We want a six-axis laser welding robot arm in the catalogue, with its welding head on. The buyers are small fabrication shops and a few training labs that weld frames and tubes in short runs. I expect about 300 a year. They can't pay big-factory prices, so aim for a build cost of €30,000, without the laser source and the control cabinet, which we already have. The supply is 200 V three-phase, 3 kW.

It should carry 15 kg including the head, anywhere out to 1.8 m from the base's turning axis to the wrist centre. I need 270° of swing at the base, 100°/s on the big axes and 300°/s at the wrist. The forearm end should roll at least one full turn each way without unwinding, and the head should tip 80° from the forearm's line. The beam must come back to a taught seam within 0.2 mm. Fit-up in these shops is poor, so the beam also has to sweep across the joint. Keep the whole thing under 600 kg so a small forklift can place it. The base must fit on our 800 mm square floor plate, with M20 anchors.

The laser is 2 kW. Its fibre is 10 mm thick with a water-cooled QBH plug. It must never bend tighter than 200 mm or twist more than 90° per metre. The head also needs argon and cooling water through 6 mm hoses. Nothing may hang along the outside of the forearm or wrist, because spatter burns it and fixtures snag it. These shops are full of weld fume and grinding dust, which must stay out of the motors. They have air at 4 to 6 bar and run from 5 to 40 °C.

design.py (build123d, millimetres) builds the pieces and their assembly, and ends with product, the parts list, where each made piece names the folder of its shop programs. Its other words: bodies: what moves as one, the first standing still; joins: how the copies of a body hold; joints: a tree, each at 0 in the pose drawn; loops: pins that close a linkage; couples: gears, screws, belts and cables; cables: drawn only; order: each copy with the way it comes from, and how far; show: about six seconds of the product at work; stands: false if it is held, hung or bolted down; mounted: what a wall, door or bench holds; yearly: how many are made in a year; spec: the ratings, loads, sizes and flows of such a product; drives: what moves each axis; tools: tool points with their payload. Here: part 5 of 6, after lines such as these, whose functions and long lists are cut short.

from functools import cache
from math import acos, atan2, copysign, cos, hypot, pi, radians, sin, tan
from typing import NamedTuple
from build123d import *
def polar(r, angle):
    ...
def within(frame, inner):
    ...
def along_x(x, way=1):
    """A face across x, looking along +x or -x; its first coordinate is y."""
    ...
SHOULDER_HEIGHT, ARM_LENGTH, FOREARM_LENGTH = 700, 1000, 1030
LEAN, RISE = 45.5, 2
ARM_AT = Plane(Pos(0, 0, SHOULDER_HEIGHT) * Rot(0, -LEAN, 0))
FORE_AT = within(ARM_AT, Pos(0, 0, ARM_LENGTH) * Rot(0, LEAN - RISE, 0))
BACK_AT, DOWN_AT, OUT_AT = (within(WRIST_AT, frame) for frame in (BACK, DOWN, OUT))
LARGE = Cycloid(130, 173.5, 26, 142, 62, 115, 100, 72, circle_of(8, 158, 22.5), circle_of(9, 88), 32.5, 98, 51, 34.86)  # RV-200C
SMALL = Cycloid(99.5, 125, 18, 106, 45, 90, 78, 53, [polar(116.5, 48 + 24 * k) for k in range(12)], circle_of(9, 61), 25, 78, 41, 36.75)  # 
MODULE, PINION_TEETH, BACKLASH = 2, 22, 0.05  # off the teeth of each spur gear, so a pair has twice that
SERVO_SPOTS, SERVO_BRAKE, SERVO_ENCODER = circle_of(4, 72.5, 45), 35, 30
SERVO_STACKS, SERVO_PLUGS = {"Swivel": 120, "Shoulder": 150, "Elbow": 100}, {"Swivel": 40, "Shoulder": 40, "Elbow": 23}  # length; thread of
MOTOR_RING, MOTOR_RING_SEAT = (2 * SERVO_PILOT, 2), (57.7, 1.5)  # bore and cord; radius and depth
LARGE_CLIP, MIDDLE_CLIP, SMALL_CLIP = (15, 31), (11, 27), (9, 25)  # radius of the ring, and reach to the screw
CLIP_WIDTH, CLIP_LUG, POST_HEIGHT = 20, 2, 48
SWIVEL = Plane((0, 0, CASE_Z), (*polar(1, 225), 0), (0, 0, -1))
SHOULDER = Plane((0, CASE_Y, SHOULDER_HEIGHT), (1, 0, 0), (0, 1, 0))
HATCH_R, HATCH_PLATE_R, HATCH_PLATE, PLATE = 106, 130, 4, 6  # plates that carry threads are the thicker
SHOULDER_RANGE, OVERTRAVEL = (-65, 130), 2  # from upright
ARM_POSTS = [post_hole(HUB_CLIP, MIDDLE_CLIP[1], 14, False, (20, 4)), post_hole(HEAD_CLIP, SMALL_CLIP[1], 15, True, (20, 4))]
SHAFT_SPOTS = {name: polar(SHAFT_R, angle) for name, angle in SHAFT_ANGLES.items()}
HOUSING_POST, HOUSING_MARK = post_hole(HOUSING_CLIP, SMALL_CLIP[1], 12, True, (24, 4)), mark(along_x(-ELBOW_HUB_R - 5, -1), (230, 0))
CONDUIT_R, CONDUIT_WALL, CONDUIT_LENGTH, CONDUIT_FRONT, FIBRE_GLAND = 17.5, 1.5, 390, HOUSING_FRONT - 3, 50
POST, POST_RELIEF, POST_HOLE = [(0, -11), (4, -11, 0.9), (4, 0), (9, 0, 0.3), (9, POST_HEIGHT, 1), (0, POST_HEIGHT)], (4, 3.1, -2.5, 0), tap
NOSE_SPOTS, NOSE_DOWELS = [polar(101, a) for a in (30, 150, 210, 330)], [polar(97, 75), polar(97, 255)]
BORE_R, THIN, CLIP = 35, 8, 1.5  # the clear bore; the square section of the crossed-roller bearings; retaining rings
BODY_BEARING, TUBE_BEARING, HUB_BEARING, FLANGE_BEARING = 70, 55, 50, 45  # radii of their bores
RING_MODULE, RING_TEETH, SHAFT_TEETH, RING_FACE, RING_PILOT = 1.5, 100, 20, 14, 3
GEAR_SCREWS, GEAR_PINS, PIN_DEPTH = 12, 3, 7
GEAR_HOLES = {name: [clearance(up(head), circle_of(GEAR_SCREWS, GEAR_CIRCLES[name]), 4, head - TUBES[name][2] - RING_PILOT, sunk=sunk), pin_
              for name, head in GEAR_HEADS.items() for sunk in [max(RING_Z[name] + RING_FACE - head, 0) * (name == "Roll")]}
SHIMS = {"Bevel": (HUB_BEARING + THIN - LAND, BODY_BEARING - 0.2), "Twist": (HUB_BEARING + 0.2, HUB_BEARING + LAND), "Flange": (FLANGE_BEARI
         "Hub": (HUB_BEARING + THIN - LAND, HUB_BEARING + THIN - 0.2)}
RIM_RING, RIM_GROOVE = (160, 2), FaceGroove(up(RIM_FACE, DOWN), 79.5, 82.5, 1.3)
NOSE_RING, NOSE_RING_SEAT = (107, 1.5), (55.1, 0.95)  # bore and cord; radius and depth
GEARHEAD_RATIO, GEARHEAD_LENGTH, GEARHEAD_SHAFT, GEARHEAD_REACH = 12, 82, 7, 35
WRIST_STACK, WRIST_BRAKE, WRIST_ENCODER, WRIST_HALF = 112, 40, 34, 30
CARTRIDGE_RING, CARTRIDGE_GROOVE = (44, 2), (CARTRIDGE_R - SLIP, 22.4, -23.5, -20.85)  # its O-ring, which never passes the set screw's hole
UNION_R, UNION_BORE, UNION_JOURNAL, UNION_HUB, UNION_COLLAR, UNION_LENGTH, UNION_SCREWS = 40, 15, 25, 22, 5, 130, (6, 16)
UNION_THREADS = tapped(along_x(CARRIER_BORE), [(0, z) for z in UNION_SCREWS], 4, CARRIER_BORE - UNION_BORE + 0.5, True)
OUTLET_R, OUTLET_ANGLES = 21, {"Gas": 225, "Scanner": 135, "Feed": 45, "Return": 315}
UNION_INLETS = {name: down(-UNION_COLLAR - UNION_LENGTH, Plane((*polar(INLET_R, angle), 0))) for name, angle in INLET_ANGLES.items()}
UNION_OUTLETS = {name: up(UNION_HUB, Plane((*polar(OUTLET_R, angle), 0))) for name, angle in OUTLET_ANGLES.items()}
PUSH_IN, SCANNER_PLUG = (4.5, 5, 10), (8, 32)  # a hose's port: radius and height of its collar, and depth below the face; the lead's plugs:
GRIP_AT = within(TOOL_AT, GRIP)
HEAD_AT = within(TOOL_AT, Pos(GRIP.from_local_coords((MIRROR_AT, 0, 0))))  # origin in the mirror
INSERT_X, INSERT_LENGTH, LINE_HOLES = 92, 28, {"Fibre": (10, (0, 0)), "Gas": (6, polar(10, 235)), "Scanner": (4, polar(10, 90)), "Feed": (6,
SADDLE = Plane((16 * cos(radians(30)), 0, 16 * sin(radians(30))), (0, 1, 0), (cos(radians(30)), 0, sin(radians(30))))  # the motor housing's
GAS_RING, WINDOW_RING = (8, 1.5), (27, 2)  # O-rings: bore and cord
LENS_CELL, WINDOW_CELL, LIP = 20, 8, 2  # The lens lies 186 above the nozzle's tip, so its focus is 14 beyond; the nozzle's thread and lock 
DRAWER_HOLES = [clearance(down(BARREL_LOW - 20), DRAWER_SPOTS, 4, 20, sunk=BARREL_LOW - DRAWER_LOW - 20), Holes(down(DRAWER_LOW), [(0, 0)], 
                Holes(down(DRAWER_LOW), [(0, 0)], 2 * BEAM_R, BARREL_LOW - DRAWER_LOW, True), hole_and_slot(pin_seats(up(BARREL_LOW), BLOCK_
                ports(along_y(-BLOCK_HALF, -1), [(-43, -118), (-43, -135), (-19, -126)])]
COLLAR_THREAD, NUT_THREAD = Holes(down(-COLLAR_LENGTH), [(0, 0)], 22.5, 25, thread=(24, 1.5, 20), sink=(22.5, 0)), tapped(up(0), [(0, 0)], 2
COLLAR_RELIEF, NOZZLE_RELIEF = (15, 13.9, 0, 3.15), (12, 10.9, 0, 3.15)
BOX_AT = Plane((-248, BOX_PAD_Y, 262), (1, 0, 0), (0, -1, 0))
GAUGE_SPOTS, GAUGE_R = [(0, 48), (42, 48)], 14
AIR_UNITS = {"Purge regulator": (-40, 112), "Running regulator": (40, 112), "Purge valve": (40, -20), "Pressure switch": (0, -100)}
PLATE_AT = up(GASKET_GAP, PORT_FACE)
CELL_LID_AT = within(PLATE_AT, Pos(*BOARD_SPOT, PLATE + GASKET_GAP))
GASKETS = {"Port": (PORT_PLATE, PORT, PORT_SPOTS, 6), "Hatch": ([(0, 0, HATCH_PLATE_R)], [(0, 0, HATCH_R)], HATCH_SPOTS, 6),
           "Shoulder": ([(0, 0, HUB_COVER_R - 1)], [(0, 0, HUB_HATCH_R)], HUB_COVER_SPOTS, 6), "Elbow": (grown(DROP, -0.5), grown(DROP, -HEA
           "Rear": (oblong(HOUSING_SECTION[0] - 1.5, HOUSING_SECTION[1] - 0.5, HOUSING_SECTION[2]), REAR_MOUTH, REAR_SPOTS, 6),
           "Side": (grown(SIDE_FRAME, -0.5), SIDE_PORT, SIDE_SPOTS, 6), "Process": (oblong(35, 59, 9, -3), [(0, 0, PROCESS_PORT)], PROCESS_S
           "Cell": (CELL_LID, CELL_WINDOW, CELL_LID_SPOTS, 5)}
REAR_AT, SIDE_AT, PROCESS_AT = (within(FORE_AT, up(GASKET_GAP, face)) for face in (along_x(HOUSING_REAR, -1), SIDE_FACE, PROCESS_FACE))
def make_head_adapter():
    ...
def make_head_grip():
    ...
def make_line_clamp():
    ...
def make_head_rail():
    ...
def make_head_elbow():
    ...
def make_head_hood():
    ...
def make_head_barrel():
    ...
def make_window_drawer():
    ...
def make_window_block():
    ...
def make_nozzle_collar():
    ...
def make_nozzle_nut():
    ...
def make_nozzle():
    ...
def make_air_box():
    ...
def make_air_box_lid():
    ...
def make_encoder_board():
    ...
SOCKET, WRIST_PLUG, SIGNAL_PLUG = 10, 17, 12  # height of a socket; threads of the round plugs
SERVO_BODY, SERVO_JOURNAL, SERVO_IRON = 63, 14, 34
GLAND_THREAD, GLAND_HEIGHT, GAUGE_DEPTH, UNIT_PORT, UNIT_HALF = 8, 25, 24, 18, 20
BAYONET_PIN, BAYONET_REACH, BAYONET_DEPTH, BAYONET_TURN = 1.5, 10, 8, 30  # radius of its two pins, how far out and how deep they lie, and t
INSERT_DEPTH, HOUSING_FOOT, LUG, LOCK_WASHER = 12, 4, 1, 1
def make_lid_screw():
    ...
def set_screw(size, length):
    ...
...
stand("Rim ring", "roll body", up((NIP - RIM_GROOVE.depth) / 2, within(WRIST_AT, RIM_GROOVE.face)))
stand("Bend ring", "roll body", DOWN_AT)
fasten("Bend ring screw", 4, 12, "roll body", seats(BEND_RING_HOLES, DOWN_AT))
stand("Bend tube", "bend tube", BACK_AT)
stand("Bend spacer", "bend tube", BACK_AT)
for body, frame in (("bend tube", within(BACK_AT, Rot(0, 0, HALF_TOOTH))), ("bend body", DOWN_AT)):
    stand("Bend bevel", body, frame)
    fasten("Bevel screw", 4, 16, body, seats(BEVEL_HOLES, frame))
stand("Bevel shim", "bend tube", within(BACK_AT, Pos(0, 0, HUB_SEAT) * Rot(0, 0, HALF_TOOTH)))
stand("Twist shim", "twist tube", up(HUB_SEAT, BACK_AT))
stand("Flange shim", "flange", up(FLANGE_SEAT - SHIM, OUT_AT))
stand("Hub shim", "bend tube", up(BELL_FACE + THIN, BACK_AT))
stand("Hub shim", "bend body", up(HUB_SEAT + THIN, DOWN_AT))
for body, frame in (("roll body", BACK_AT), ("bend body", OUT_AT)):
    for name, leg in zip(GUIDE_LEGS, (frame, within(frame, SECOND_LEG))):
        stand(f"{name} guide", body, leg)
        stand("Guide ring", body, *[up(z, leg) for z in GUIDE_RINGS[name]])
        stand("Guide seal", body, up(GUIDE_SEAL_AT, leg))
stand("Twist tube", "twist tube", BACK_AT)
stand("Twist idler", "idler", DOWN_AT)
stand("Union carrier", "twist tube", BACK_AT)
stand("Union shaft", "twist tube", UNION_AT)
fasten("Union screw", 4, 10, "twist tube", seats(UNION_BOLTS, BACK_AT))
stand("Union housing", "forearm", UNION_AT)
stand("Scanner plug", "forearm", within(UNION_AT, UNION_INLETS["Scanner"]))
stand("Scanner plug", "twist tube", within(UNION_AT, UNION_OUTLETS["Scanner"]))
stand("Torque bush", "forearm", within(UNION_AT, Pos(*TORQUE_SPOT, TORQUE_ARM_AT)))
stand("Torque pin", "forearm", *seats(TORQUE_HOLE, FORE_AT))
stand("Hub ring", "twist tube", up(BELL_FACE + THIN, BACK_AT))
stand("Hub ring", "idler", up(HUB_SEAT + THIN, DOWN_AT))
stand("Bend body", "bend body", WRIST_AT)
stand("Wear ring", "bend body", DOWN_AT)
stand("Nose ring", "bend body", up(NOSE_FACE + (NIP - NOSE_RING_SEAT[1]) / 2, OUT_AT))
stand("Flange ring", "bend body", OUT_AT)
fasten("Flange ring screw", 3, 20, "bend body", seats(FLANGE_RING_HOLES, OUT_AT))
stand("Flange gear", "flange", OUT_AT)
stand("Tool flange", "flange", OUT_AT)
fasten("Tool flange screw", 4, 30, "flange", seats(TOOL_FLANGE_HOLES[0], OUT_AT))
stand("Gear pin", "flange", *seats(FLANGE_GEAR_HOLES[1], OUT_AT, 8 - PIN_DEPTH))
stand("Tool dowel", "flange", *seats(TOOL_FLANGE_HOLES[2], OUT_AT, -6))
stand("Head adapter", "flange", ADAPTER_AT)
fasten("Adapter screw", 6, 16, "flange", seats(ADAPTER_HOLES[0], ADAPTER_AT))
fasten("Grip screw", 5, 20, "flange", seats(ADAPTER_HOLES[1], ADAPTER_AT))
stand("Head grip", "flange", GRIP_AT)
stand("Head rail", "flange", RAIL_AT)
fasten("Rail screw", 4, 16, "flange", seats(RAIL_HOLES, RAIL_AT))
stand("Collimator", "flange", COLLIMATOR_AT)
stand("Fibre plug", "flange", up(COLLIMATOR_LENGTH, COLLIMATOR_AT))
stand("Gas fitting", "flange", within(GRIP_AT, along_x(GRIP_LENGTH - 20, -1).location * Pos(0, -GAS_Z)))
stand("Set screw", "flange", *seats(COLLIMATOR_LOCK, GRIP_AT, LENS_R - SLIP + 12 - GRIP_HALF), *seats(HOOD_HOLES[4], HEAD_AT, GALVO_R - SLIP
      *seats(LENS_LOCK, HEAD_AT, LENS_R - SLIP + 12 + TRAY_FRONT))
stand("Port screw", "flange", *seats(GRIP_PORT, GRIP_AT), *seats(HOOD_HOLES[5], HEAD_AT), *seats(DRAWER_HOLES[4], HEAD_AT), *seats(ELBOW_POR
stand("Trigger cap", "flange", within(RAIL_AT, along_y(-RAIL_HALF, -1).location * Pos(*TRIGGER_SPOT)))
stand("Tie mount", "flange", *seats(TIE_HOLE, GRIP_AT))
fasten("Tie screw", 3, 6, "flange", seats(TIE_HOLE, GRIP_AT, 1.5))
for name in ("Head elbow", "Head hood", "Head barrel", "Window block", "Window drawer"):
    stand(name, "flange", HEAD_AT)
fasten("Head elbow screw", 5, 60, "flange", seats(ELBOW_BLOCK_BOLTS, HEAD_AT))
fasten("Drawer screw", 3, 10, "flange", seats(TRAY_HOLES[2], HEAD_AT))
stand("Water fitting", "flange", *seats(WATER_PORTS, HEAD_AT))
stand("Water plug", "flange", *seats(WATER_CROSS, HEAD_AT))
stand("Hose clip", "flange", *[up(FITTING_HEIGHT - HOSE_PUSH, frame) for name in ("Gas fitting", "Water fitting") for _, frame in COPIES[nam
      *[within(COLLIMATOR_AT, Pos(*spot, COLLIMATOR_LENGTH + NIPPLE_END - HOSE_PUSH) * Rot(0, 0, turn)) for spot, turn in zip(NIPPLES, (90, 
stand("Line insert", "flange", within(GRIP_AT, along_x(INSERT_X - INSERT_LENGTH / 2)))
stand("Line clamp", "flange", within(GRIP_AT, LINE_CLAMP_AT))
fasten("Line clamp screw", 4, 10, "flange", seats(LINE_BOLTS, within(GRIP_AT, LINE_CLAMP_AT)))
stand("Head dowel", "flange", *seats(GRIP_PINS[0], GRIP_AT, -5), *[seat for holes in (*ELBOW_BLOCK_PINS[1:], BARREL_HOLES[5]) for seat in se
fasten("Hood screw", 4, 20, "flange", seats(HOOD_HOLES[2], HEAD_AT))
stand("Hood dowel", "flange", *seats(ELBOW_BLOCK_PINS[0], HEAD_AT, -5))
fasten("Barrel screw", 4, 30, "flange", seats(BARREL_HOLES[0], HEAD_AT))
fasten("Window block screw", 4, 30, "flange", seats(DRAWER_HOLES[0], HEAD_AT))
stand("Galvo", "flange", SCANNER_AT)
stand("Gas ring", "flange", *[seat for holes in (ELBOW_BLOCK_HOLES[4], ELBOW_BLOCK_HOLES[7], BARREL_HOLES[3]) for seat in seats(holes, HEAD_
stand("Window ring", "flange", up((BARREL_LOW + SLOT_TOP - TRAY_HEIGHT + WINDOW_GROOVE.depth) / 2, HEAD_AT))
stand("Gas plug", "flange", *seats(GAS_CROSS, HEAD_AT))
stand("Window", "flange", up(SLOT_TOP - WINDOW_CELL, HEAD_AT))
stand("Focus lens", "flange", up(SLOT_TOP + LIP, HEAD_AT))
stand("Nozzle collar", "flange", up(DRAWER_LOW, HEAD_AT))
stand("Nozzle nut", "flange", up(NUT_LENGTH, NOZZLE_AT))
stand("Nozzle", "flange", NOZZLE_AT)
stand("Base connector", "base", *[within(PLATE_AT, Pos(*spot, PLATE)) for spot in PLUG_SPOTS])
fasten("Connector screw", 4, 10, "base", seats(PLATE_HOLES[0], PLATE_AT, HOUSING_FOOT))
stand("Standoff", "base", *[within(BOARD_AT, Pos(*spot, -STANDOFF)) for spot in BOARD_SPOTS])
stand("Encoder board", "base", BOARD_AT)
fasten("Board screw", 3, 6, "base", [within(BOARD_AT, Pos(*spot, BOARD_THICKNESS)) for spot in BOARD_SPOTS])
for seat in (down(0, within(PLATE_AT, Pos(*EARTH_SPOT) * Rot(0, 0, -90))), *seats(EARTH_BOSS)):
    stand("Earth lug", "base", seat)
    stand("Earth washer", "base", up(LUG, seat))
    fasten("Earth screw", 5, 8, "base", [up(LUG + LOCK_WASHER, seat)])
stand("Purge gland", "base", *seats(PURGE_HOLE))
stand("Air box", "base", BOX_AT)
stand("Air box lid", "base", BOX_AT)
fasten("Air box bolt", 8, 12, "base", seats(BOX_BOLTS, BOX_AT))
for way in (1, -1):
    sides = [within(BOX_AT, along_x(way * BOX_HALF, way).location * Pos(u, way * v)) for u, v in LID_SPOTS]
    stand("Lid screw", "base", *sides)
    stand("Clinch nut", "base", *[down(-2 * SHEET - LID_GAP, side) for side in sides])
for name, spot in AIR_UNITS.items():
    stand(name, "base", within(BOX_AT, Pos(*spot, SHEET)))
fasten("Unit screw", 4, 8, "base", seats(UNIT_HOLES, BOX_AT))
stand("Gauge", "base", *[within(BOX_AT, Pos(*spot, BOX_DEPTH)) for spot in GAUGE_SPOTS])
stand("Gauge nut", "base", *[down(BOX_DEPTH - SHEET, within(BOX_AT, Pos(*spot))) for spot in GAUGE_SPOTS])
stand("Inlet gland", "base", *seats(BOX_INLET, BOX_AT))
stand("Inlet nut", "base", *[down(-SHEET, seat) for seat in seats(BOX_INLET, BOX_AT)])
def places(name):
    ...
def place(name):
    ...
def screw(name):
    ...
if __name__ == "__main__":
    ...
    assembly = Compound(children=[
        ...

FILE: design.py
        place("Head adapter") * make_head_adapter(),  # Head adapter-1
        *[at * screw("Adapter screw") for at in places("Adapter screw")],  # Adapter screw
        *[at * screw("Grip screw") for at in places("Grip screw")],  # Grip screw
        place("Head grip") * make_head_grip(),  # Head grip-1
        place("Head rail") * make_head_rail(),  # Head rail-1
        *[at * screw("Rail screw") for at in places("Rail screw")],  # Rail screw
        place("Collimator") * make_collimator(),  # Collimator-1
        place("Fibre plug") * make_fibre_plug(),  # Fibre plug-1
        place("Gas fitting") * make_gas_fitting(),  # Gas fitting-1
        *[at * set_screw(5, 12) for at in places("Set screw")],  # Set screw
        *[at * set_screw(5, 5) for at in places("Port screw")],  # Port screw
        place("Trigger cap") * make_trigger_cap(),  # Trigger cap-1
        place("Tie mount") * make_tie_mount(),  # Tie mount-1
        place("Tie screw") * screw("Tie screw"),  # Tie screw-1
        place("Head elbow") * make_head_elbow(),  # Head elbow-1
        place("Head hood") * make_head_hood(),  # Head hood-1
        place("Head barrel") * make_head_barrel(),  # Head barrel-1
        place("Window block") * make_window_block(),  # Window block-1
        place("Window drawer") * make_window_drawer(),  # Window drawer-1
        *[at * screw("Head elbow screw") for at in places("Head elbow screw")],  # Head elbow screw
        *[at * screw("Drawer screw") for at in places("Drawer screw")],  # Drawer screw
        *[at * make_gas_fitting() for at in places("Water fitting")],  # Water fitting
        *[at * make_hose_clip() for at in places("Hose clip")],  # Hose clip
        place("Line insert") * make_line_insert(),  # Line insert-1
        place("Line clamp") * make_line_clamp(),  # Line clamp-1
        *[at * screw("Line clamp screw") for at in places("Line clamp screw")],  # Line clamp screw
        place("Water plug") * set_screw(5, 12),  # Water plug-1
        *[at * dowel(4, 10) for at in places("Head dowel")],  # Head dowel
        *[at * screw("Hood screw") for at in places("Hood screw")],  # Hood screw
        *[at * dowel(4, 10) for at in places("Hood dowel")],  # Hood dowel
        *[at * screw("Barrel screw") for at in places("Barrel screw")],  # Barrel screw
        *[at * screw("Window block screw") for at in places("Window block screw")],  # Window block screw
        place("Galvo") * make_galvo(),  # Galvo-1
        *[at * o_ring(*GAS_RING) for at in places("Gas ring")],  # Gas ring
        place("Window ring") * o_ring(*WINDOW_RING),  # Window ring-1
        place("Gas plug") * set_screw(5, 12),  # Gas plug-1
        place("Window") * lens_cell(WINDOW_CELL),  # Window-1
        place("Focus lens") * lens_cell(LENS_CELL),  # Focus lens-1
        place("Nozzle collar") * make_nozzle_collar(),  # Nozzle collar-1
        place("Nozzle nut") * make_nozzle_nut(),  # Nozzle nut-1
        place("Nozzle") * make_nozzle(),  # Nozzle-1
        *[at * make_base_connector() for at in places("Base connector")],  # Base connector
        *[at * screw("Connector screw") for at in places("Connector screw")],  # Connector screw
        *[at * make_standoff() for at in places("Standoff")],  # Standoff
        place("Encoder board") * make_encoder_board(),  # Encoder board-1
        *[at * screw("Board screw") for at in places("Board screw")],  # Board screw
        *[at * make_earth_lug() for at in places("Earth lug")],  # Earth lug
        *[at * make_earth_washer() for at in places("Earth washer")],  # Earth washer
        *[at * screw("Earth screw") for at in places("Earth screw")],  # Earth screw
        *[at * make_gland() for at in places("Purge gland")],  # Purge gland
        place("Air box") * make_air_box(),  # Air box-1
        place("Air box lid") * make_air_box_lid(),  # Air box lid-1
        *[at * screw("Air box bolt") for at in places("Air box bolt")],  # Air box bolt
        *[at * make_lid_screw() for at in places("Lid screw")],  # Lid screw
        *[at * make_clinch_nut() for at in places("Clinch nut")],  # Clinch nut
        place("Purge regulator") * air_unit(14, 84),  # Purge regulator-1
        place("Running regulator") * air_unit(14, 84),  # Running regulator-1
        place("Purge valve") * air_unit(16, 72),  # Purge valve-1
        place("Pressure switch") * air_unit(13, 58),  # Pressure switch-1
        *[at * screw("Unit screw") for at in places("Unit screw")],  # Unit screw
        *[at * make_gauge() for at in places("Gauge")],  # Gauge
        *[at * lock_nut(2 * GAUGE_R, 32) for at in places("Gauge nut")],  # Gauge nut
        place("Inlet gland") * make_gland(),  # Inlet gland-1
        place("Inlet nut") * lock_nut(16, 19),  # Inlet nut-1
    ])

# ---------------------------------------------------------------- the list of pieces

BLUE, GREY, BRIGHT, DARK = "#0c50ad paint", "#a6a9ad paint", "aluminium", "blackened steel"
IRON, LIGHT_ALLOY, BAR_ALLOY, GEAR_STEEL, STEEL, STAINLESS = "ductile iron", "aluminium A356", "aluminium 6061-T6", "case-hardening steel 16MnCr5", "steel C45", "stainless steel 303"
MADE = [(IRON, BLUE, ["Pedestal", "Turret"]),
        (LIGHT_ALLOY, BLUE, ["Dome", "Lower arm", "Shoulder cover", "Elbow cover", "Elbow housing", "Rear cover", "Forearm", "Side cover", "Wrist housing"]),
        (LIGHT_ALLOY, GREY, ["Roll body", "Bend body"]),
        (GEAR_STEEL, "steel", ["Centre gear", "Elbow gear", "Motor pinion", "Roll gear", "Bend gear", "Twist gear", "Roll pinion", "Bend pinion", "Twist pinion", "Bend bevel", "Twist tube", "Twist idler", "Flange gear"]),
        (STEEL, DARK, ["Cable sleeve", "Elbow sleeve", "Pinion washer", "Bend tube", "Bend spacer", "Roll retainer", "Shaft coupling", "Shaft cartridge", "Sleeve ring"]),
        (STEEL, GREY, ["Roll sleeve"]), (STEEL, BLUE, ["Stop block"]), ("structural steel S355", "zinc steel", ["Drive tube"]), (BAR_ALLOY, GREY, ["Bend ring"]),
        (STAINLESS, "stainless steel", ["Flange ring", "Hose post", "Nozzle collar", "Nozzle nut"]), ("stainless steel 420", "stainless steel", ["Tool flange", "Wear ring"]), ("copper", "copper", ["Nozzle"]),
        ("stainless steel 304", "stainless steel", ["Mark plate"]), ("spring steel", "steel", [f"{name} shim" for name in SHIMS]), ("mild steel S235", "zinc steel", ["Harness bracket"]),
        (BAR_ALLOY, BRIGHT, ["Head adapter", "Head grip", "Head rail", "Head elbow", "Head hood", "Head barrel", "Window block", "Window drawer", "Process plate", "Fibre conduit", "Cable guide"]),
        ("steel DC01", BLUE, ["Air box", "Air box lid"]), ("mild steel S235", BLUE, ["Connector plate", "Hatch"]),
        ("rubber NBR", "black rubber", [f"{name} gasket" for name in [*GASKETS, "Dome"]]), ("FR4", "green plastic", ["Encoder board"]),
        (BAR_ALLOY, BRIGHT, ["Idler guide", "Line clamp"]), (STEEL, DARK, ["Support sleeve"]), ("mild steel S235", BLUE, ["Cell lid"]), (STEEL, DARK, ["Union carrier"])]
SERVOS = {"Swivel": ("2 kW", 9000), "Shoulder": ("3.5 kW", 15000), "Elbow": ("1.5 kW", 7500)}


def threads(*patterns):
    return [{"male": False, "d": holes.thread[0], "pitch": holes.thread[1], "from": list(seat.origin), "to": list(seat.offset(-holes.thread[2]).origin)} for holes in patterns for seat in seats(holes)]


def thread(male, d, pitch, start, end, frame=Plane.XY):
    return [{"male": male, "d": d, "pitch": pitch, "from": list(frame.offset(start).origin), "to": list(frame.offset(end).origin)}]


def bought(name, grams, finish="steel", material="steel", screwed=None, **more):
    return {"bought": name, "grams": grams, "finish": finish, "material": material, **({"threads": screwed} if screwed else {}), **more}


def seal(sizes, grams):
    return bought(f"radial shaft seal {sizes}, FKM", grams, "black rubber", "rubber FKM")


pieces = {name: {"folder": name.lower().replace(" ", "_"), "material": material, "finish": finish} for material, finish, names in MADE for name in names}
# The cap screws are of grade 12.9
pieces |= {name: {"bought": f"ISO4762 M{size}x{length}"} for name, (size, length) in SCREWS.items()}
for name in ("Side cover screw", "Boss screw"):
    pieces[name]["finish"] = "zinc steel"
pieces |= {f"{name} ring": {"bought": f"ORING {bore_d}x{cord}"}
           for name, (bore_d, cord) in {"Motor": MOTOR_RING, "Cartridge": CARTRIDGE_RING, "Rim": RIM_RING, "Nose": NOSE_RING, "Gas": GAS_RING, "Window": WINDOW_RING}.items()}
pieces |= {name: {"bought": standard} for name, standard in {
    "Lid screw": "ISO7380 M5x8", "Clinch nut": "CLINCH M5", "Set screw": "ISO4026 M5x12", "Gas plug": "ISO4026 M5x12", "Water plug": "ISO4026 M5x12", "Port screw": "ISO4026 M5x5",
    "Cartridge screw": "ISO4026 M6x8", "Pad stud": "ISO4026 M6x25",
    "Forearm dowel": "ISO2338 8x20", "Wrist dowel": "ISO2338 6x16", "Tool dowel": "ISO2338 6x12", "Hood dowel": "ISO2338 4x10", "Head dowel": "ISO2338 4x10", "Stop dowel": "ISO2338 12x30",
    "Shaft bearing inner": "BEARING 6203", "Shaft bearing outer": "BEARING 6203", "Process gland": "GLAND M16", "Purge gland": "GLAND M16", "Inlet gland": "GLAND M16"}.items()}
for kind, size, unit, grams in (("Large", LARGE, "hollow cycloidal reducer, RV-200C class, 34.86:1, 1960 Nm, with main bearings and input hub", (25000, 29100, 1500)),
                                ("Small", SMALL, "hollow cycloidal reducer, RV-100C class, 36.75:1, 980 Nm, with main bearings and input hub", (8000, 10400, 1100))):
    pieces[f"{kind} reducer case"] = bought(unit, grams[0], screwed=threads(case_holes(size)) if size is SMALL else None)
    pieces[f"{kind} reducer output"] = bought(unit, grams[1], screwed=threads(output_holes(size)) if size is LARGE else None)
    pieces[f"{kind} reducer input"] = bought(unit, grams[2], screwed=threads(input_holes(size)))
for name, (power, grams) in SERVOS.items():
    unit = f"AC servo motor 200 V {power}, 130 frame, with shaft seal, 24 V brake and safety-rated absolute encoder"
    pieces[f"{name} stator"] = bought(unit, round(grams * 0.7) - 1500, "black paint", screwed=thread(True, SERVO_PLUGS[name], 1, SOCKET, 0, power_socket(name)))
    pieces[f"{name} rotor"] = bought(unit, round(grams * 0.3) - 300, screwed=threads(SERVO_END))
    pieces[f"{name} brake"] = bought(unit, 1400, "black paint")
    pieces[f"{name} encoder"] = bought(unit, 400, "dark grey plastic", "aluminium", thread(True, SIGNAL_PLUG, 1, SOCKET, 0, socket_at(SERVO_BODY, -SERVO_ENCODER / 2)))
GEARED = "AC servo motor 200 V 0.6 kW, 60 frame, with 24 V brake, safety-rated absolute encoder and planetary gearbox 12:1 of 1 arcmin backlash"
pieces |= {"Gearhead case": bought(GEARED, 800, BRIGHT), "Gearhead output": bought(GEARED, 300), "Wrist rotor": bought(GEARED, 450), "Wrist brake": bought(GEARED, 450, "black paint"),
           "Wrist stator": bought(GEARED, 1100, "black paint", screwed=thread(True, WRIST_PLUG, 1, SOCKET, 0, socket_at(WRIST_HALF, WRIST_PLUG - WRIST_STACK))),
           "Wrist encoder": bought(GEARED, 120, "dark grey plastic", "aluminium", thread(True, SIGNAL_PLUG, 1, SOCKET, 0, socket_at(WRIST_HALF, -WRIST_ENCODER / 2)))}
for name, size, rating, grams in (("Large power plug", SERVO_PLUGS["Swivel"], "6 poles, 630 V 70 A", 320), ("Power plug", SERVO_PLUGS["Elbow"], "6 poles, 630 V 30 A", 90),
                                  ("Wrist plug", WRIST_PLUG, "6 poles, 630 V 14 A", 55), ("Signal plug", SIGNAL_PLUG, "8 poles, 30 V 2 A", 25)):
    pieces[name] = bought(f"keyed angled plug M{size} with coupling nut, {rating}", grams, "nickel", "zinc", thread(False, size, 1, 2, SOCKET))
ROTARY = "hollow rotary union with slip ring, 30 x 80 x 130, with torque arm: three passages of 4 with push-in ports for 6 mm tube, 10 bar; six gold rings of 2 A; 250 rpm, friction 2 Nm"
pieces |= {"Union housing": bought(ROTARY, 1050, BRIGHT, "aluminium", thread(True, SCANNER_PLUG[0], 1, SOCKET, 0, UNION_INLETS["Scanner"])),
           "Union shaft": bought(ROTARY, 1450, "stainless steel", "stainless steel", thread(True, SCANNER_PLUG[0], 1, SOCKET, 0, UNION_OUTLETS["Scanner"]) + threads(UNION_THREADS)),
           "Scanner plug": bought("keyed straight plug M8 with coupling nut, 6 poles, 30 V 2 A", 8, "nickel", "brass", thread(False, SCANNER_PLUG[0], 1, 2, SOCKET)),
           "Torque pin": bought("clevis pin ISO 2341 A 12 x 120", 115, "zinc steel"), "Torque bush": bought("flanged rubber bush 12 x 18 x 10", 2, "black rubber", "rubber NBR")}
for name, r in (("Body", BODY_BEARING), ("Hub", HUB_BEARING), ("Flange", FLANGE_BEARING)):
    pieces |= {f"{name} bearing {ring}": bought(f"crossed-roller bearing {2 * r} x {2 * (r + THIN)} x {THIN}", round(1.7 * r)) for ring in ("inner", "outer")}
for name, unit, grams in (("Tube bearing", "crossed-roller bearing RB 11015, 110 x 145 x 15, static rating 41 kN", 375), ("Bend support", "thin-section ball bearing 120 x 136 x 8, static rating 7 kN", 75),
                          ("Twist support", "sealed ball bearing 61819-2RS, 95 x 120 x 13, static rating 17 kN", 150)):
    pieces |= {f"{name} {ring}": bought(unit, grams) for ring in ("inner", "outer")}
pieces |= {
    "Large output seal": seal("200 x 230 x 11, slim series", 170), "Small output seal": seal("156 x 180 x 11, slim series", 110),
    "Large sleeve seal": seal("DIN 3760 65 x 80 x 8", 20), "Small sleeve seal": seal("DIN 3760 50 x 65 x 8", 16),
    "Body seal": seal("145 x 160 x 7, slim series", 40), "Flange seal": seal("95 x 105 x 5, slim series", 14),  # slim seals and snap rings are in no standard: their makers cut them to size
    "Hub ring": bought("external flat-wire snap ring 100 x 1.5, graded in thickness", 14, DARK, "spring steel", flexible=True),
    "Guide ring": bought("split piston guide ring 70 x 66.9 x 4, PTFE and bronze", 4, "brown plastic", "PTFE", flexible=True),
    "Guide seal": bought("rotary piston seal 70 x 65.1 x 2.2, a PTFE ring on an FKM O-ring, to 1 m/s", 2, "black rubber", "rubber FKM"),
    "Line insert": bought("slit multi-hole strain relief insert 32 x 28 for lines of 10, 6, 6, 6 and 4", 21, "black rubber", "rubber NBR"),
    "Hose clip": bought("one-ear hose clip 5.3 to 6.5 x 5", 0.5, "stainless steel", "stainless steel"),
    "Needle bearing": bought("needle roller bearing RNA 4904, 25 x 37 x 17, static rating 25 kN", 55),
    **{f"{name} clip": bought(f"rubber-lined loop clamp DIN 3016, {2 * r} x {CLIP_WIDTH}", 2 * r, "zinc steel") for name, (r, _) in (("Large", LARGE_CLIP), ("Middle", MIDDLE_CLIP), ("Small", SMALL_CLIP))},
    "Shoulder washer": bought("hardened washer DIN 7349 17", 48, DARK), "Elbow washer": bought("hardened washer DIN 7349 10.5", 13, DARK),
    "Drain plug": bought("screw plug DIN 906 M10 x 1", 4, "zinc steel", screwed=thread(True, 10, 1, 0, -8)),
    "Motor key": bought("parallel key DIN 6885 A 6 x 6 x 36", 10), "Gearhead key": bought("parallel key DIN 6885 A 5 x 5 x 25", 5),
    "Coupling pin": bought("spring pin ISO 8752 6 x 40", 5, DARK), "Gear pin": bought("spring pin ISO 8752 4 x 16", 1, DARK),
    "Buffer": bought("urethane buffer 25 x 26 on a stud M8", 24, "black rubber", "TPU", thread(True, 8, 1.25, 0, -10)),
    "Vent plug": bought("screw plug DIN 908 M20 x 1.5", 40, BLUE, screwed=thread(True, 20, 1.5, 0, -14)),  # shuts a hole through which the turret's core is vented and emptied
    "Exhaust valve": bought("relief valve M16 x 1.5, bore 10, opens at 20 kPa", 20, "nickel", "brass", thread(True, 16, 1.5, 0, -12)),
    "Grease nipple": bought("grease nipple DIN 71412 A M8", 5, "zinc steel", screwed=thread(True, 8, 1.25, 0, -5.5)),
    "Base connector": bought("heavy-duty connector, bulkhead housing size 24B with flange gasket and keyed modular insert, 500 V, 70 A and 16 A contacts", 430, "grey paint", "aluminium"),
    "Standoff": bought("hexagon spacer M3 x 10, male and female", 2, "brass", "brass", thread(True, 3, 0.5, 0, -PLATE) + threads(STANDOFF_THREAD)),
    "Earth lug": bought("ring terminal M5 for 6 mm2", 3, "tin", "copper"),
    "Earth washer": bought("serrated lock washer DIN 6798 A 5.3", 0.4, "zinc steel"),
    "Gauge": bought("panel pressure gauge 34, 0 to 0.2 MPa", 40, "white plastic", "brass", thread(True, 2 * GAUGE_R, 1.5, 0, -14)),
    "Gauge nut": bought("panel nut M28 x 1.5", 5, "nickel", "brass", thread(False, 2 * GAUGE_R, 1.5, 0, 4)),

    "Fibre gland": bought("cable gland M50 x 1.5 for 27 to 35 mm", 85, "black plastic", "PA66", thread(True, FIBRE_GLAND, 1.5, 0, -10)),
    "Fibre nut": bought("gland lock nut M50 x 1.5", 8, "black plastic", "PA66", thread(False, FIBRE_GLAND, 1.5, 0, 4)),
    "Fibre bush": bought("split grommet 32 with a flared bore of 10.4", 16, "black rubber", "TPE"),
    "Trigger cap": bought("self-adhesive rubber pad 18 x 8", 0.3, "black rubber", "rubber EPDM"), "Tie mount": bought("cable tie mount for a screw M3", 0.5, "black plastic", "PA66"),
    "Inlet nut": bought("gland lock nut M16 x 1.5", 4, "nickel", "brass", thread(False, 16, 1.5, 0, 4)),
    "Purge regulator": bought("air regulator G1/4 with two outlets and a gauge port, 0.05 to 0.85 MPa, locking knob", 170, BRIGHT, "aluminium", threads(UNIT_THREADS)),
    "Running regulator": bought("precision air regulator G1/4 with a gauge port, 0.005 to 0.2 MPa, locking knob", 170, BRIGHT, "aluminium", threads(UNIT_THREADS)),
    "Purge valve": bought("solenoid valve 3/2 G1/4, universal, piped as a selector, 24 V 2 W", 190, BRIGHT, "aluminium", threads(UNIT_THREADS)),
    "Pressure switch": bought("pressure switch 0.5 to 20 kPa, proof to 0.3 MPa, 24 V", 110, BRIGHT, "aluminium", threads(UNIT_THREADS)),
    "Collimator": bought("fibre collimator 25 x 120, f 60, with QBH bayonet receiver, 2 kW", 170, "black anodised aluminium", "aluminium"),
    "Fibre plug": bought("QBH fibre connector, water cooled", 190, "stainless steel", "stainless steel"),
    **{name: bought("hose barb M5 for 6 x 4 tube", 3, "brass", "brass", thread(True, 5, 0.8, 0, -5)) for name in ("Gas fitting", "Water fitting")},
    "Galvo": bought("galvanometer scanner 22 mm with a mirror 40 x 22 for 2 kW, 15 V 1.5 A", 145, DARK),
    "Focus lens": bought("focusing lens f 200, fused silica, in a cell 25 x 20", 18, "clear", "glass"), "Window": bought("protective window, fused silica, in a cell 25 x 8", 7, "clear", "glass")}
for name, planned in {"Hose post": thread(True, 8, 1.25, POST_RELIEF[2], POST[0][1]), "Lower arm": threads(*ARM_POSTS), "Elbow housing": threads(HOUSING_POST),
                      "Window block": threads(DRAWER_HOLES[1]), "Nozzle nut": threads(NUT_THREAD),
                      "Nozzle collar": thread(True, 30, 1.5, COLLAR_RELIEF[3], 12) + threads(COLLAR_THREAD), "Nozzle": thread(True, 24, 1.5, NOZZLE_RELIEF[3], 36)}.items():
    pieces[name]["threads"] = planned

bodies = {"base": []}
for name, stood in COPIES.items():
    for k, (body, _) in enumerate(stood, 1):
        bodies.setdefault(body, []).append(f"{name}-{k}")

# ---------------------------------------------------------------- joins, joints and drives


def hinge(name, on, moves, frame, way=1, limits=None):
    return {"name": name, "type": "hinge", "on": on, "moves": moves, "at": list(frame.origin), "axis": list(frame.z_dir * way), **({"range": limits} if limits else {})}


def couple(follows, drive, ratio, follower, driver, **more):
    return {"follows": follows, "drive": drive, "ratio": ratio, "between": [follower, driver], **more}


def frame_of(copy):
    name, number = copy.rsplit("-", 1)
    return COPIES[name][int(number) - 1][1]


def each(name, first=1, count=None):
    return [f"{name}-{k}" for k in range(first, first + count if count else len(COPIES[name]) + 1)]


ELBOW_ANGLE = RISE - LEAN  # of the forearm, from square to the lower arm
# The wrist's range is the arm's own. With this head the controller keeps twist within 150, and bend plus a third of twist within 115, both without their signs, which leaves
# the fibre a radius of 200 or more. The hoses and the scanner's lead set no limit: the rotary union takes their turns
WRIST_RANGE, RING_RATIO = [-720, 720], RING_TEETH / SHAFT_TEETH
joints = [hinge("swivel", "base", "turret", SWIVEL, -1, [-150, 150]), hinge("shoulder", "turret", "lower arm", SHOULDER, 1, [LEAN + angle for angle in SHOULDER_RANGE]),
          hinge("elbow", "lower arm", "forearm", JOINT_AT["Elbow"], 1, [-65 - ELBOW_ANGLE, 150 - ELBOW_ANGLE]), hinge("roll", "forearm", "roll body", BACK_AT, -1, WRIST_RANGE),
          hinge("bend", "roll body", "bend body", DOWN_AT, 1, WRIST_RANGE), hinge("twist", "bend body", "flange", OUT_AT, 1, WRIST_RANGE),
          hinge("bend tube", "roll body", "bend tube", BACK_AT), hinge("twist tube", "bend tube", "twist tube", BACK_AT), hinge("idler", "bend body", "idler", DOWN_AT)]
couples = [couple("bend tube", "bend", -1, "Bend bevel-1", "Bend bevel-2"), couple("idler", "twist", 1, "Twist idler-1", "Flange gear-1"), couple("twist tube", "idler", -1, "Twist tube-1", "Twist idler-1"),
           couple("roll shaft", "roll", -RING_RATIO, "Roll pinion-1", "Roll gear-1")]
# The wrist is a differential: a ring gear's angle to the forearm is the sum of its own axis and of those that carry it.
couples += [couple("bend shaft", "bend gear", -RING_RATIO, "Bend pinion-1", "Bend gear-1"), couple("twist shaft", "twist gear", -RING_RATIO, "Twist pinion-1", "Twist gear-1")]
joints += [hinge(name, "forearm", name, BACK_AT, -1) for name in ("bend gear", "twist gear")]
loops = [{"between": [f"{name} gear", f"{name} tube"], "at": list(seats(GEAR_HOLES[name.title()][0], BACK_AT)[0].origin), "axis": list(BACK_AT.z_dir)} for name in ("bend", "twist")]
# Every screw is set with thread-locking fluid, which also seals the tapped holes that pass through a wall. Faces that are drawn tight on each other are bedded in liquid gasket:
# the reducers, the sleeves, the forearm, the wrist housing, the roll body's collar, the wear ring and the twist gear. The tool flange's register is sealed with the same.
joins = [["Fibre conduit-1", "Elbow housing-1", "glue"], ["Fibre bush-1", "Fibre conduit-1", "press"], ["Trigger cap-1", "Head rail-1", "glue"],
         ["Fibre plug-1", "Collimator-1", "clamp"],  # the bayonet's spring-loaded ring draws the ferrule into its seat
         ["Cable guide-1", "Idler guide-1", "glue"], ["Cable guide-2", "Idler guide-2", "glue"], ["Support sleeve-1", "Forearm-1", "glue"],
         ["Torque pin-1", "Forearm-1", "glue"], ["Torque bush-1", "Union housing-1", "press"], ["Torque bush-1", "Torque pin-1", "press"],
         ["Stop dowel-1", "Pedestal-1", "press"], ["Stop dowel-2", "Lower arm-1", "press"], ["Wear ring-1", "Bend body-1", "press"],
         *[[copy, host, "press"] for copy, host in zip(each("Head dowel"), ["Head grip-1"] * 2 + ["Head elbow-1"] * 3 + ["Head barrel-1"] * 2)],
         *[[copy, host, "press"] for k, host in enumerate(("Roll sleeve-1", "Bend tube-1", "Twist tube-1", "Flange gear-1")) for copy in each("Gear pin", GEAR_PINS * k + 1, GEAR_PINS)],
         ["Bend support inner-1", "Bend gear-1", "press"], ["Bend support outer-1", "Twist gear-1", "glue"], ["Twist support inner-1", "Twist gear-1", "press"], ["Twist support outer-1", "Support sleeve-1", "press"],
         ["Cable sleeve-1", "Pedestal-1", "press"], ["Cable sleeve-2", "Lower arm-1", "press"], ["Elbow sleeve-1", "Elbow housing-1", "press"],
         ["Body seal-1", "Wrist housing-1", "press"], ["Body seal-2", "Bend ring-1", "press"], ["Flange seal-1", "Flange ring-1", "press"], ["Tool dowel-1", "Tool flange-1", "press"],
         ["Hub ring-1", "Twist tube-1", "snap"], ["Hub ring-2", "Twist idler-1", "snap"],
         *[[copy, host, "press"] for name, host in (("Forearm dowel", "Elbow housing-1"), ("Wrist dowel", "Forearm-1"), ("Hood dowel", "Head elbow-1"), ("Clinch nut", "Air box-1")) for copy in each(name)],
         *[[f"{name} bearing {ring}-{k}", host, "press"] for name, ring, k, host in (
             ("Body", "inner", 1, "Roll sleeve-1"), ("Body", "outer", 1, "Wrist housing-1"), ("Body", "inner", 2, "Bend body-1"), ("Body", "outer", 2, "Roll body-1"), ("Tube", "inner", 1, "Bend tube-1"),
             ("Tube", "outer", 1, "Roll sleeve-1"), ("Hub", "inner", 1, "Twist tube-1"), ("Hub", "outer", 1, "Bend tube-1"), ("Hub", "inner", 2, "Twist idler-1"), ("Hub", "outer", 2, "Bend body-1"),
             ("Flange", "inner", 1, "Flange gear-1"), ("Flange", "outer", 1, "Bend body-1"))]]
REDUCERS = {"Swivel": ("Large", 1, "Centre gear-1", "Turret-1"), "Shoulder": ("Large", 2, "Centre gear-2", "Turret-1"), "Elbow": ("Small", 1, "Elbow gear-1", "Lower arm-1")}
for k, (name, (kind, n, gear, casting)) in enumerate(REDUCERS.items(), 1):
    (size, body, _), axis = MAIN_AXES[name], name.lower()
    joints += [hinge(f"{axis} input", body, f"{axis} input", JOINT_AT[name]), hinge(f"{axis} rotor", body, f"{axis} rotor", frame_of(f"{name} rotor-1"))]
    couples += [couple(f"{axis} input", axis, size.ratio, f"{kind} reducer input-{n}", f"{kind} reducer output-{n}", unit=True),
                couple(f"{axis} rotor", f"{axis} input", -size.gear_teeth / PINION_TEETH, f"Motor pinion-{k}", gear)]
    joins += [[f"{kind} output seal-{n}", f"{kind} reducer case-{n}", "press"], [f"{kind} sleeve seal-{n}", casting, "press"]]
for k, name in enumerate(SHAFT_SPOTS, 1):
    axis, frame = name.lower(), frame_of(f"Gearhead case-{k}")
    joints += [hinge(f"{axis} shaft", "forearm", f"{axis} shaft", frame), hinge(f"{axis} rotor", "forearm", f"{axis} rotor", frame)]
    couples += [couple(f"{axis} rotor", f"{axis} shaft", GEARHEAD_RATIO, f"Wrist rotor-{k}", f"Gearhead output-{k}", unit=True)]
    joins += [[f"Coupling pin-{n}", f"Shaft coupling-{n}", "press"] for n in (2 * k - 1, 2 * k)]
    joins += [[f"Shaft coupling-{2 * k - 1}", f"Gearhead output-{k}", "clamp"], [f"Shaft coupling-{2 * k}", f"{name} pinion-1", "clamp"]]
    joins += [[f"Shaft bearing inner-{k}", f"{name} pinion-1", "press"], [f"Needle bearing-{k}", f"Shaft cartridge-{k}", "press"]]

# Motor torque x ratio x efficiency: 9.5 x 155 x 0.8, 16.7 x 155 x 0.8 (the reducer's rating is less), 7.2 x 130 x 0.8, and 1.9 x 60 x 0.85 at the wrist
# At full stretch, with 15 kg on the flange, of which this head is 7, what is left of each peak brings its axis to full speed in 0.35 s at most.
# But the controller holds what all six draw together to 2.7 kW, so the shoulder lifts a load more slowly.
drives = [{"joint": name.lower(), "by": [f"{name} stator-1", f"{name} rotor-1"], "rated": rated, "peak": peak, "speed": speed, "brake": True}
          for name, rated, peak, speed in (("Swivel", 1180, 3500, 120), ("Shoulder", 1960, 4900, 120), ("Elbow", 745, 2240, 125))]
drives += [{"joint": name.lower(), "by": [f"Wrist stator-{k}", f"Wrist rotor-{k}"], "rated": rated, "peak": peak, "speed": 360, "brake": True, **({"with": other} if other else {})}
           for k, (name, rated, peak, other) in enumerate((("Roll", 95, 250, None), ("Bend", 80, 240, "roll"), ("Twist", 60, 180, "bend")), 1)]

# ---------------------------------------------------------------- order of assembly
# The wrist's gears run in one closed room, between the lip seals, the cable guides and the sealed bearings in the forearm. Grease goes in at the wrist housing and out at the bend body.

MOTOR_PLUGS = each("Large power plug") + each("Power plug") + each("Wrist plug")


def put(copies, travel=60, way=1, along=None):
    """Comes in along the z of a frame: its own, unless another is given."""
    copies = [copies] if isinstance(copies, str) else copies
    return {"put": copies, "from": list((along or frame_of(copies[0])).z_dir * way), "travel": travel}


def fit(name, first=1, count=None, travel=None):
    """Like screws or pins, all from their own +z."""
    return put(each(name, first, count), travel or SCREWS.get(name, (0, 30))[1] + 30)


def bench(name, steps, travel, way, along):
    """A group that is built aside and then put in."""
    return [{"group": name, "steps": steps}, put(f"@{name}", travel, way, along)]


def start(*copies):
    return {"put": list(copies)}


def rings(name, k=1):
    return [f"{name} bearing inner-{k}", f"{name} bearing outer-{k}"]


def close(name, gasket_name, travel=40):
    return [put(f"{gasket_name} gasket-1", travel), put(f"{name}-1", travel), fit(f"{name} screw")]


def stop(k):
    return [put(f"Stop dowel-{k}", 30), put(f"Stop block-{k}"), fit("Stop bolt", 2 * k - 1, 2), *[put(copy, 20) for copy in each("Buffer", 2 * k - 1, 2)]]


def clip(copy, k, travel=120):
    """A harness clip, and its screw."""
    return [put(copy, travel, 1, frame_of(f"Clip screw-{k}")), fit("Clip screw", k, 1, 15)]


def bracket(k):
    return [put(f"Harness bracket-{k}"), fit("Bracket screw", 2 * k - 1, 2)]


def earth(k):
    return [put(f"Earth lug-{k}", 20), put(f"Earth washer-{k}", 20), fit("Earth screw", k, 1)]


def reducer(name):
    kind, n, *_ = REDUCERS[name]
    return [start(*[f"{kind} reducer {part}-{n}" for part in ("case", "output", "input")]), put(f"{kind} output seal-{n}", 30, -1)]


def gear_on(name, k):
    return [put(REDUCERS[name][2], 30, -1), fit("Centre gear screw", 6 * k - 5, 6)]


def motor_on(name, k, travel):
    shaft = frame_of(f"{name} rotor-1")
    steps = [start(*[f"{name} {part}-1" for part in ("stator", "rotor", "brake", "encoder")]), put(f"Motor ring-{k}", 70), put(f"Motor key-{k}", 20, 1, within(shaft, along_x(0))), put(f"Motor pinion-{k}"),
             put(f"Pinion washer-{k}", 10), fit("Pinion screw", k, 1)]
    return [put(f"Grease nipple-{k}", 20), fit("Grease plug", k, 1), *bench(f"{name.lower()} motor", steps, travel, -1, shaft), fit("Motor bolt", 4 * k - 3, 4), put(MOTOR_PLUGS[k - 1], 10), put(f"Signal plug-{k}", 10)]


def key_in(n):
    return put(f"Gearhead key-{n}", 20, 1, within(frame_of(f"Gearhead key-{n}"), along_x(0)))


def wrist_motor(k):
    unit = [f"{part}-{k}" for part in ("Gearhead case", "Gearhead output", "Wrist stator", "Wrist rotor", "Wrist brake", "Wrist encoder")]
    tube = [start(f"Drive tube-{k}"), *[step for n in (2 * k - 1, 2 * k) for step in (put(f"Shaft coupling-{n}", 40, -1), put(f"Coupling pin-{n}", 50))]]
    steps = [start(*unit), key_in(2 * k - 1), *bench(f"drive tube {k}", tube, 40, 1, frame_of(unit[0])), fit("Coupling screw", 6 * k - 5, 3)]
    return [*bench(f"wrist motor {k}", steps, 750, -1, frame_of(unit[0])), fit("Gearhead screw", 4 * k - 3, 4), put(f"Wrist plug-{k}", 10), put(f"Signal plug-{k + 3}", 10)]


def drive_shaft(name, k):
    steps = [start(f"Shaft cartridge-{k}"), put(f"Cartridge ring-{k}", 70, -1), put(f"Needle bearing-{k}", 30), put(f"{name} pinion-1", 120), put(rings("Shaft", k), 50, -1), key_in(2 * k)]
    screws = fit("Coupling screw", 6 * k - 2, 3, 25)
    if name == "Twist":  # these go in just behind the port's edge; the shaft is then turned a little to face the driver
        screws = {"put": screws["put"], "path": [list(frame_of(screws["put"][0]).z_dir * 50), list(FORE_AT.y_dir * 80)]}
    return [*bench(f"{name.lower()} shaft", steps, 130, 1, frame_of(f"{name} pinion-1")), fit("Cartridge screw", k, 1, 20), screws]


def guide(k):
    """A guide with its rings and seals, pushed into the twist tube or the idler."""
    steps = [start(f"Cable guide-{k}"), put(f"Idler guide-{k}", 20), *[put(copy, 30) for copy in each("Guide ring", 3 * k - 2, 3) + each("Guide seal", 2 * k - 1, 2)]]
    return bench(f"cable guide {k}", steps, 50, -1, BACK_AT if k == 1 else frame_of("Idler guide-2"))


def ring_gear_on(name, k):
    carrier = [put("Union carrier-1", 30)] if name == "Twist" else []
    return [put(f"{name} gear-1", 70), *carrier, fit(GEAR_BOLTS[name][0]), fit("Gear pin", GEAR_PINS * k + 1, GEAR_PINS, 40)]


def support(name, travel=30):
    return put([f"{name} support inner-1", f"{name} support outer-1"], travel)


turret_steps = [start("Turret-1"), *[put(copy, 20) for copy in each("Vent plug")], put("Mark plate-1", 10), fit("Mark screw"), *bracket(2)]
for k, name in enumerate(("Swivel", "Shoulder"), 1):
    turret_steps += [put(f"Large sleeve seal-{k}", 120), *bench(f"{name.lower()} reducer", reducer(name) + gear_on(name, k), 110, 1, JOINT_AT[name]), fit("Case bolt", 8 * k - 7, 8)]
arm_steps = [start("Lower arm-1"), put("Cable sleeve-2", 110, -1), put("Small sleeve seal-1", 90), *stop(2), *[put(copy, 20) for copy in each("Buffer", 5)], fit("Hose post", 1, 2), put("Drain plug-2", 20), fit("Pad screw")]
elbow_steps = [start("Elbow housing-1"), put("Elbow sleeve-1", 80, -1), *bench("elbow reducer", reducer("Elbow"), 160, -1, JOINT_AT["Elbow"]), fit("Elbow output bolt"), *gear_on("Elbow", 3),
               put(each("Forearm dowel"), 20), put("Exhaust valve-1", 20), put("Drain plug-3", 20), put("Hose post-3", 20), *clip("Small clip-2", 5)]
bend_steps = [start("Bend body-1"), put("Wear ring-1", 30, -1), put("Drain plug-4", 20), *bench("bend ring", [start("Bend ring-1"), put("Body seal-2", 20, -1)], 40, -1, DOWN_AT), put(rings("Body", 2), 30, -1), put("Hub shim-2", 20, -1),
              *bench("idler", [start("Twist idler-1"), put(rings("Hub", 2), 50), put("Hub ring-2", 50), *guide(2)], 90, -1, DOWN_AT), put("Bend bevel-2", 40, -1), fit("Bevel screw", 9, 8)]

# The flange's pieces follow the bend ring's screws, over some of which they stand
flange_steps = [*bench("flange gear", [start("Flange gear-1"), put("Flange shim-1", 30), put(rings("Flange"), 30)], 50, 1, OUT_AT), put("Nose ring-1", 20),
                *bench("flange ring", [start("Flange ring-1"), put("Flange seal-1", 20, -1)], 30, 1, OUT_AT),
                fit("Flange ring screw"), put("Tool flange-1", 40), fit("Tool flange screw"), fit("Gear pin", 3 * GEAR_PINS + 1, GEAR_PINS, 60), fit("Tool dowel")]
wrist_steps = [start("Roll sleeve-1"), put(rings("Tube"), 40, -1), put("Sleeve ring-1", 40, -1), put("Bend tube-1", 90, -1), put("Hub shim-1", 20, -1),
               *bench("twist tube", [start("Twist tube-1"), put("Twist shim-1", 130), put(rings("Hub"), 130), put("Hub ring-1", 120)], 130, -1, BACK_AT),
               put("Bevel shim-1", 40, -1), put("Bend bevel-1", 40, -1), fit("Bevel screw", 1, 8), *guide(1), put("Roll body-1", 90, -1, BACK_AT), fit("Collar screw"),
               *bench("wrist housing", [start("Wrist housing-1"), put(rings("Body"), 80), put("Roll retainer-1", 80), fit("Retainer screw"), put("Body seal-1", 20, -1), put("Grease nipple-4", 20)], 80, 1, BACK_AT),
               *ring_gear_on("Roll", 0), put("Bend spacer-1", 90), *ring_gear_on("Bend", 1), support("Bend"), *ring_gear_on("Twist", 2), support("Twist", 120),
               put("Rim ring-1", 20), *bench("bend body", bend_steps, 60, 1, DOWN_AT), fit("Bend ring screw", travel=14), *flange_steps]
GRIP_WAY, SADDLE_AT = within(GRIP_AT, along_x(0)), within(HEAD_AT, SADDLE)
head_steps = [start("Head grip-1"), {"put": ["Collimator-1"], "path": [list(GRIP_AT.x_dir * -80), list(GRIP_AT.z_dir * -60)]}, put("Gas fitting-1", 12),
              {"put": ["Hose clip-1"], "path": [list(GRIP_AT.x_dir * -15), list(GRIP_AT.z_dir * -40)]}, fit("Port screw", 1, 1), put("Tie mount-1", 10), fit("Tie screw"),
              *bench("head elbow", [start("Head elbow-1"), put("Gas ring-1", 10), put("Gas ring-2", 10), fit("Water fitting"), fit("Hose clip", 2, 2), fit("Water plug"), fit("Port screw", 7, 1), put("Head dowel-3", 15)], 70, 1, GRIP_WAY),
              fit("Head elbow screw", travel=170), fit("Set screw", 1, 1), {"group": "fibre plug", "steps": [start("Fibre plug-1"), fit("Hose clip", 4, 2)]},
              {**put("@fibre plug", 290, 1, frame_of("Fibre plug-1")), "turn": {"at": list(COLLIMATOR_AT.origin), "axis": list(COLLIMATOR_AT.z_dir), "angle": BAYONET_TURN}},
              put("Line insert-1", 130, -1), put("Line clamp-1", 30, -1), fit("Line clamp screw"), fit("Head dowel", 1, 2),
              put("Head adapter-1", 20, -1), fit("Grip screw"), put("Head rail-1", 20, -1), fit("Rail screw"), fit("Port screw", 8, 1), put("Trigger cap-1", 10), fit("Hood dowel"),
              *bench("hood", [start("Head hood-1"), put("Galvo-1", 140, -1), fit("Set screw", 2, 2), fit("Port screw", 2, 2)], 40, 1, SADDLE_AT), fit("Hood screw"), fit("Head dowel", 4, 2),
              *bench("barrel", [start("Head barrel-1"), put("Focus lens-1", 70), fit("Set screw", 4, 1), fit("Head dowel", 6, 2), put("Gas ring-3", 10)], 20, -1, HEAD_AT), fit("Barrel screw"),
              *bench("window block", [start("Window block-1"), fit("Gas plug"), fit("Port screw", 4, 3)], 20, -1, HEAD_AT), fit("Window block screw"),
              *bench("window drawer", [start("Window drawer-1"), put("Window ring-1", 10, -1), put("Window-1", 20)], 50, 1, frame_of("Drawer screw-1")), fit("Drawer screw"), put("Nozzle collar-1", 20, -1),
              *bench("nozzle", [start("Nozzle-1"), put("Nozzle nut-1", 45)], 30, -1, HEAD_AT)]
union_steps = [start("Union housing-1", "Union shaft-1"), put("Torque bush-1", 20), put("Scanner plug-1", 10), put("Scanner plug-2", 10)]
plate_steps = [start("Connector plate-1"), fit("Base connector"), fit("Connector screw"), *earth(1), *bracket(1), *clip("Large clip-1", 1, 40)]
lid_steps = [start("Cell lid-1"), fit("Standoff"), put("Encoder board-1", 20), fit("Board screw")]
box_steps = [start("Air box-1"), fit("Clinch nut", 1, 2, 10), fit("Clinch nut", 3, 2, 10), put([f"{name}-1" for name in AIR_UNITS], 160), fit("Unit screw"), fit("Inlet gland"), put("Inlet nut-1", 15)]
order = [start("Pedestal-1"), put("Cable sleeve-1", 60, -1), *stop(1), fit("Purge gland"), put("Drain plug-1", 20), *earth(2),
         *bench("turret", turret_steps, 200, -1, SWIVEL), fit("Output bolt", 1, 9), *motor_on("Swivel", 1, 420), *motor_on("Shoulder", 2, 400),
         *bench("lower arm", arm_steps, 200, 1, SHOULDER), fit("Shoulder washer", travel=130), fit("Output bolt", 10, 9), *clip("Middle clip-1", 3),
         *bench("elbow", elbow_steps, 110, 1, JOINT_AT["Elbow"]), fit("Elbow washer", travel=180), fit("Elbow case bolt"), *clip("Small clip-1", 4), *motor_on("Elbow", 3, 170),
         put("Forearm-1", 60, 1, within(FORE_AT, along_x(0))), fit("Forearm bolt"), fit("Wrist dowel"), put("Support sleeve-1", 30), put("Torque pin-1", 130), fit("Pad stud"), fit("Boss screw"),
         *[step for k in (1, 2, 3) for step in wrist_motor(k)], put("Fibre conduit-1", 130),
         *[step for k, name in enumerate(SHAFT_SPOTS, 1) for step in drive_shaft(name, k)], *bench("wrist", wrist_steps, 130, -1, BACK_AT),
         # The wrist's bolts lie in notches beside the roll body, which is turned so that a ball-ended key reaches each
         *[{"put": [copy], "path": [list(FORE_AT.x_dir * 90), list(FORE_AT.y_dir * copysign(80, y))]} for copy, (y, _) in zip(each("Wrist bolt"), NOSE_SPOTS)],
         *bench("head", head_steps, 30, 1, OUT_AT), fit("Adapter screw"),
         # The union goes in by the side port; the head's lines are plugged onto its shaft before it slides onto the carrier and the pin
         {"group": "union", "steps": union_steps}, {"put": ["@union"], "path": [list(FORE_AT.x_dir * -60), list(FORE_AT.y_dir * 200)]}, fit("Union screw"),
         # The clip in the turret is closed once the connector plate is home, and the harness has been drawn up
         put("Port gasket-1", 20), *bench("connector plate", plate_steps, 160, 1, PLATE_AT), fit("Connector plate screw"), *clip("Large clip-2", 2, 40),
         put("Cell gasket-1", 20), *bench("cell lid", lid_steps, 50, 1, CELL_LID_AT), fit("Cell lid screw"), *close("Hatch", "Hatch"), *close("Dome", "Dome", 100), *close("Shoulder cover", "Shoulder"),
         *close("Elbow cover", "Elbow", 100), put("Rear gasket-1", 300), *bench("rear cover", [start("Rear cover-1"), put("Fibre gland-1", 20), put("Fibre nut-1", 20)], 300, 1, REAR_AT), fit("Rear cover screw"),
         put("Fibre bush-1", 30), *close("Side cover", "Side"), fit("Process gland"), *close("Process plate", "Process"),
         *bench("air box", box_steps, 40, 1, BOX_AT), fit("Air box bolt"), *bench("air box lid", [start("Air box lid-1"), fit("Gauge"), fit("Gauge nut")], 160, 1, BOX_AT), fit("Lid screw", 1, 2), fit("Lid screw", 3, 2)]

# ---------------------------------------------------------------- cables and tubes


def by(body, frame, *stations):
    """Points of a route, each with its direction, in a frame."""
    return [(body, frame.from_local_coords(at), (frame.from_local_coords(way) - frame.origin).normalized()) for at, way in stations]


def lane(*stretches):
    """A cable's own line in a bundle, carried along without twist. Each stretch is a route, and the cable's offset from it."""
    side, before, line = Vector(0, 1, 0), Vector(1, 0, 0), []
    for route, (across, above) in stretches:
        for body, at, way in route:
            side, before = side - (before + way) * side.dot(way) / (1 + before.dot(way)), way
            line.append((body, at + side * across + way.cross(side) * above, way))
    return line


def cable(d, finish, *parts):
    return {"d": d, "finish": finish, "through": [[body, list(at), list(way)] for part in parts for body, at, way in part]}


def into_plug(copy, size):
    name, number = copy.rsplit("-", 1)
    return by(*COPIES[name][int(number) - 1], (plug_outlet(size), (-1, 0, 0)))


def from_connector(k, u, v):
    return by(*COPIES["Base connector"][k], ((u, v, -INSERT_DEPTH), (0, 0, -1)))


def port(unit, u, v, way=1):
    """The port on one side of a pneumatic unit; way 1 leads out of it, -1 into it."""
    return by("base", frame_of(f"{unit}-1"), ((u * UNIT_HALF, v * UNIT_HALF, UNIT_PORT), (u * way, v * way, 0)))


EAST, NORTH, RISING, WEST, SOUTH, FALLING = (1, 0, 0), (0, 1, 0), (0, 0, 1), (-1, 0, 0), (0, -1, 0), (0, 0, -1)


def gripped(name):
    """A line's way through the insert in the head's grip."""
    return by("flange", GRIP_AT, *[((x, *LINE_HOLES[name][1]), EAST) for x in (INSERT_X - INSERT_LENGTH / 2, INSERT_X + INSERT_LENGTH / 2 + 12)])


def at_union(name, way):
    """A line's end on the rotary union: way 1 leads out of its shaft, -1 into its housing."""
    body, frames = ("twist tube", UNION_OUTLETS) if way > 0 else ("forearm", UNION_INLETS)
    return by(body, within(UNION_AT, frames[name]), ((0, 0, SCANNER_PLUG[1] if name == "Scanner" else -PUSH_IN[2]), (0, 0, way)))


def laid(name):
    """From the union's shaft a line lies once round the fibre, loosely: that is its slack as the wrist bends."""
    pitch, turns = 180, [OUTLET_ANGLES[name] + turn for turn in range(30, 300, 60)]
    return by("twist tube", UNION_AT, *[((*polar(OUTLET_R, turn), UNION_HUB + SCANNER_PLUG[1] + pitch * k / 6), (*polar(2 * pi * OUTLET_R, turn + 90), pitch)) for k, turn in enumerate(turns, 1)])


def clipped(copy, way=1):
    """The two ends of a clip."""
    name, number = copy.rsplit("-", 1)
    return by(*COPIES[name][int(number) - 1], *[((0, 0, way * end * CLIP_WIDTH / 2), (0, 0, way)) for end in (-1, 1)])


# Free lengths between the clips: 600 for the swivel's 150 each way, 520 for the shoulder's 98 and 480 for the elbow's 108, each with a bend that gives the leads their slack
TO_TURRET = clipped("Large clip-1") + by("base", Plane.XY, ((-160, -22, 258), EAST), ((-58, 0, 252), EAST), ((0, 0, 306), RISING)) + clipped("Large clip-2")
TO_ARM = by("turret", Plane.XY, ((0, 100, SHOULDER_HEIGHT), NORTH)) + by("lower arm", ARM_AT, ((0, 326, 0), NORTH)) + clipped("Middle clip-1") + by("lower arm", ARM_AT, ((0, 380, 600), RISING))
TO_FOREARM = (by("lower arm", ARM_AT, ((48, 378, 770), (0.3, 0, 1)), ((76, 378, 875), (0.18, 0, 1))) + clipped("Small clip-1")
              + by("lower arm", ARM_AT, ((52, 392, ARM_LENGTH + 36), (-1, 0.45, 0)), ((6, 378, ARM_LENGTH + 10), (-0.35, -1, -0.55)), ((0, 322, ARM_LENGTH), SOUTH))
              + by("forearm", FORE_AT, ((0, 178, 0), SOUTH), ((36, 140, 5), (1, -0.1, 0.1))) + clipped("Small clip-2", -1))
PAST_ELBOW_MOTOR = [by("lower arm", ARM_AT, ((-58, 384, 780), (-0.3, 0, 1)), ((-78, 392, 880), (-0.1, 0.1, 1)), ((-80, 404, 932), (0.1, 0.2, 1))),
                    by("lower arm", ARM_AT, ((-46, 398, 780), (-0.3, 0, 1)), ((-72, 410, 872), (-0.15, 0.3, 1)), ((-72, 455, 940), (0.2, 0.7, 1)))]
TO_SWIVEL = [by("turret", Plane.XY, ((-72, 4, 676), WEST)), by("turret", Plane.XY, ((-66, -18, 738), WEST))]
TO_SHOULDER = [by("turret", Plane.XY, ((-4, 16, 725), RISING)), by("turret", Plane.XY, ((14, -32, 720), (0.1, -0.2, 1)))]
ROUND_CONDUIT = {"Roll": [by("forearm", FORE_AT, ((78, 0, 30), SOUTH), ((28, -54, 22), WEST)), by("forearm", FORE_AT, ((60, 4, 32), SOUTH), ((20, -30, 26), WEST), ((-75, -34, 23), WEST))],
                 "Bend": [by("forearm", FORE_AT, ((92, 0, 26), SOUTH), ((30, -58, -14), (-1, 0, -0.3))), by("forearm", FORE_AT, ((68, 0, 24), SOUTH), ((16, -36, -8), (-1, 0, -0.3)), ((-75, -34, -23), WEST))],
                 "Twist": [by("forearm", FORE_AT, ((36, 28, 0), (-1, 0, -0.3))), by("forearm", FORE_AT, ((36, 34, 12), (-1, 0, -0.1)), ((-75, 34, -23), WEST))]}
# The signal leads start with a loop, 200 longer than their way, so that the cell's lid comes out with the board on it
SERVICE_LOOP = by("base", PLATE_AT, ((120, -8, -110), FALLING), ((89, -8, -141), WEST), ((58, -8, -110), RISING), ((58, -8, -86), RISING), ((28, -6, -56), WEST))
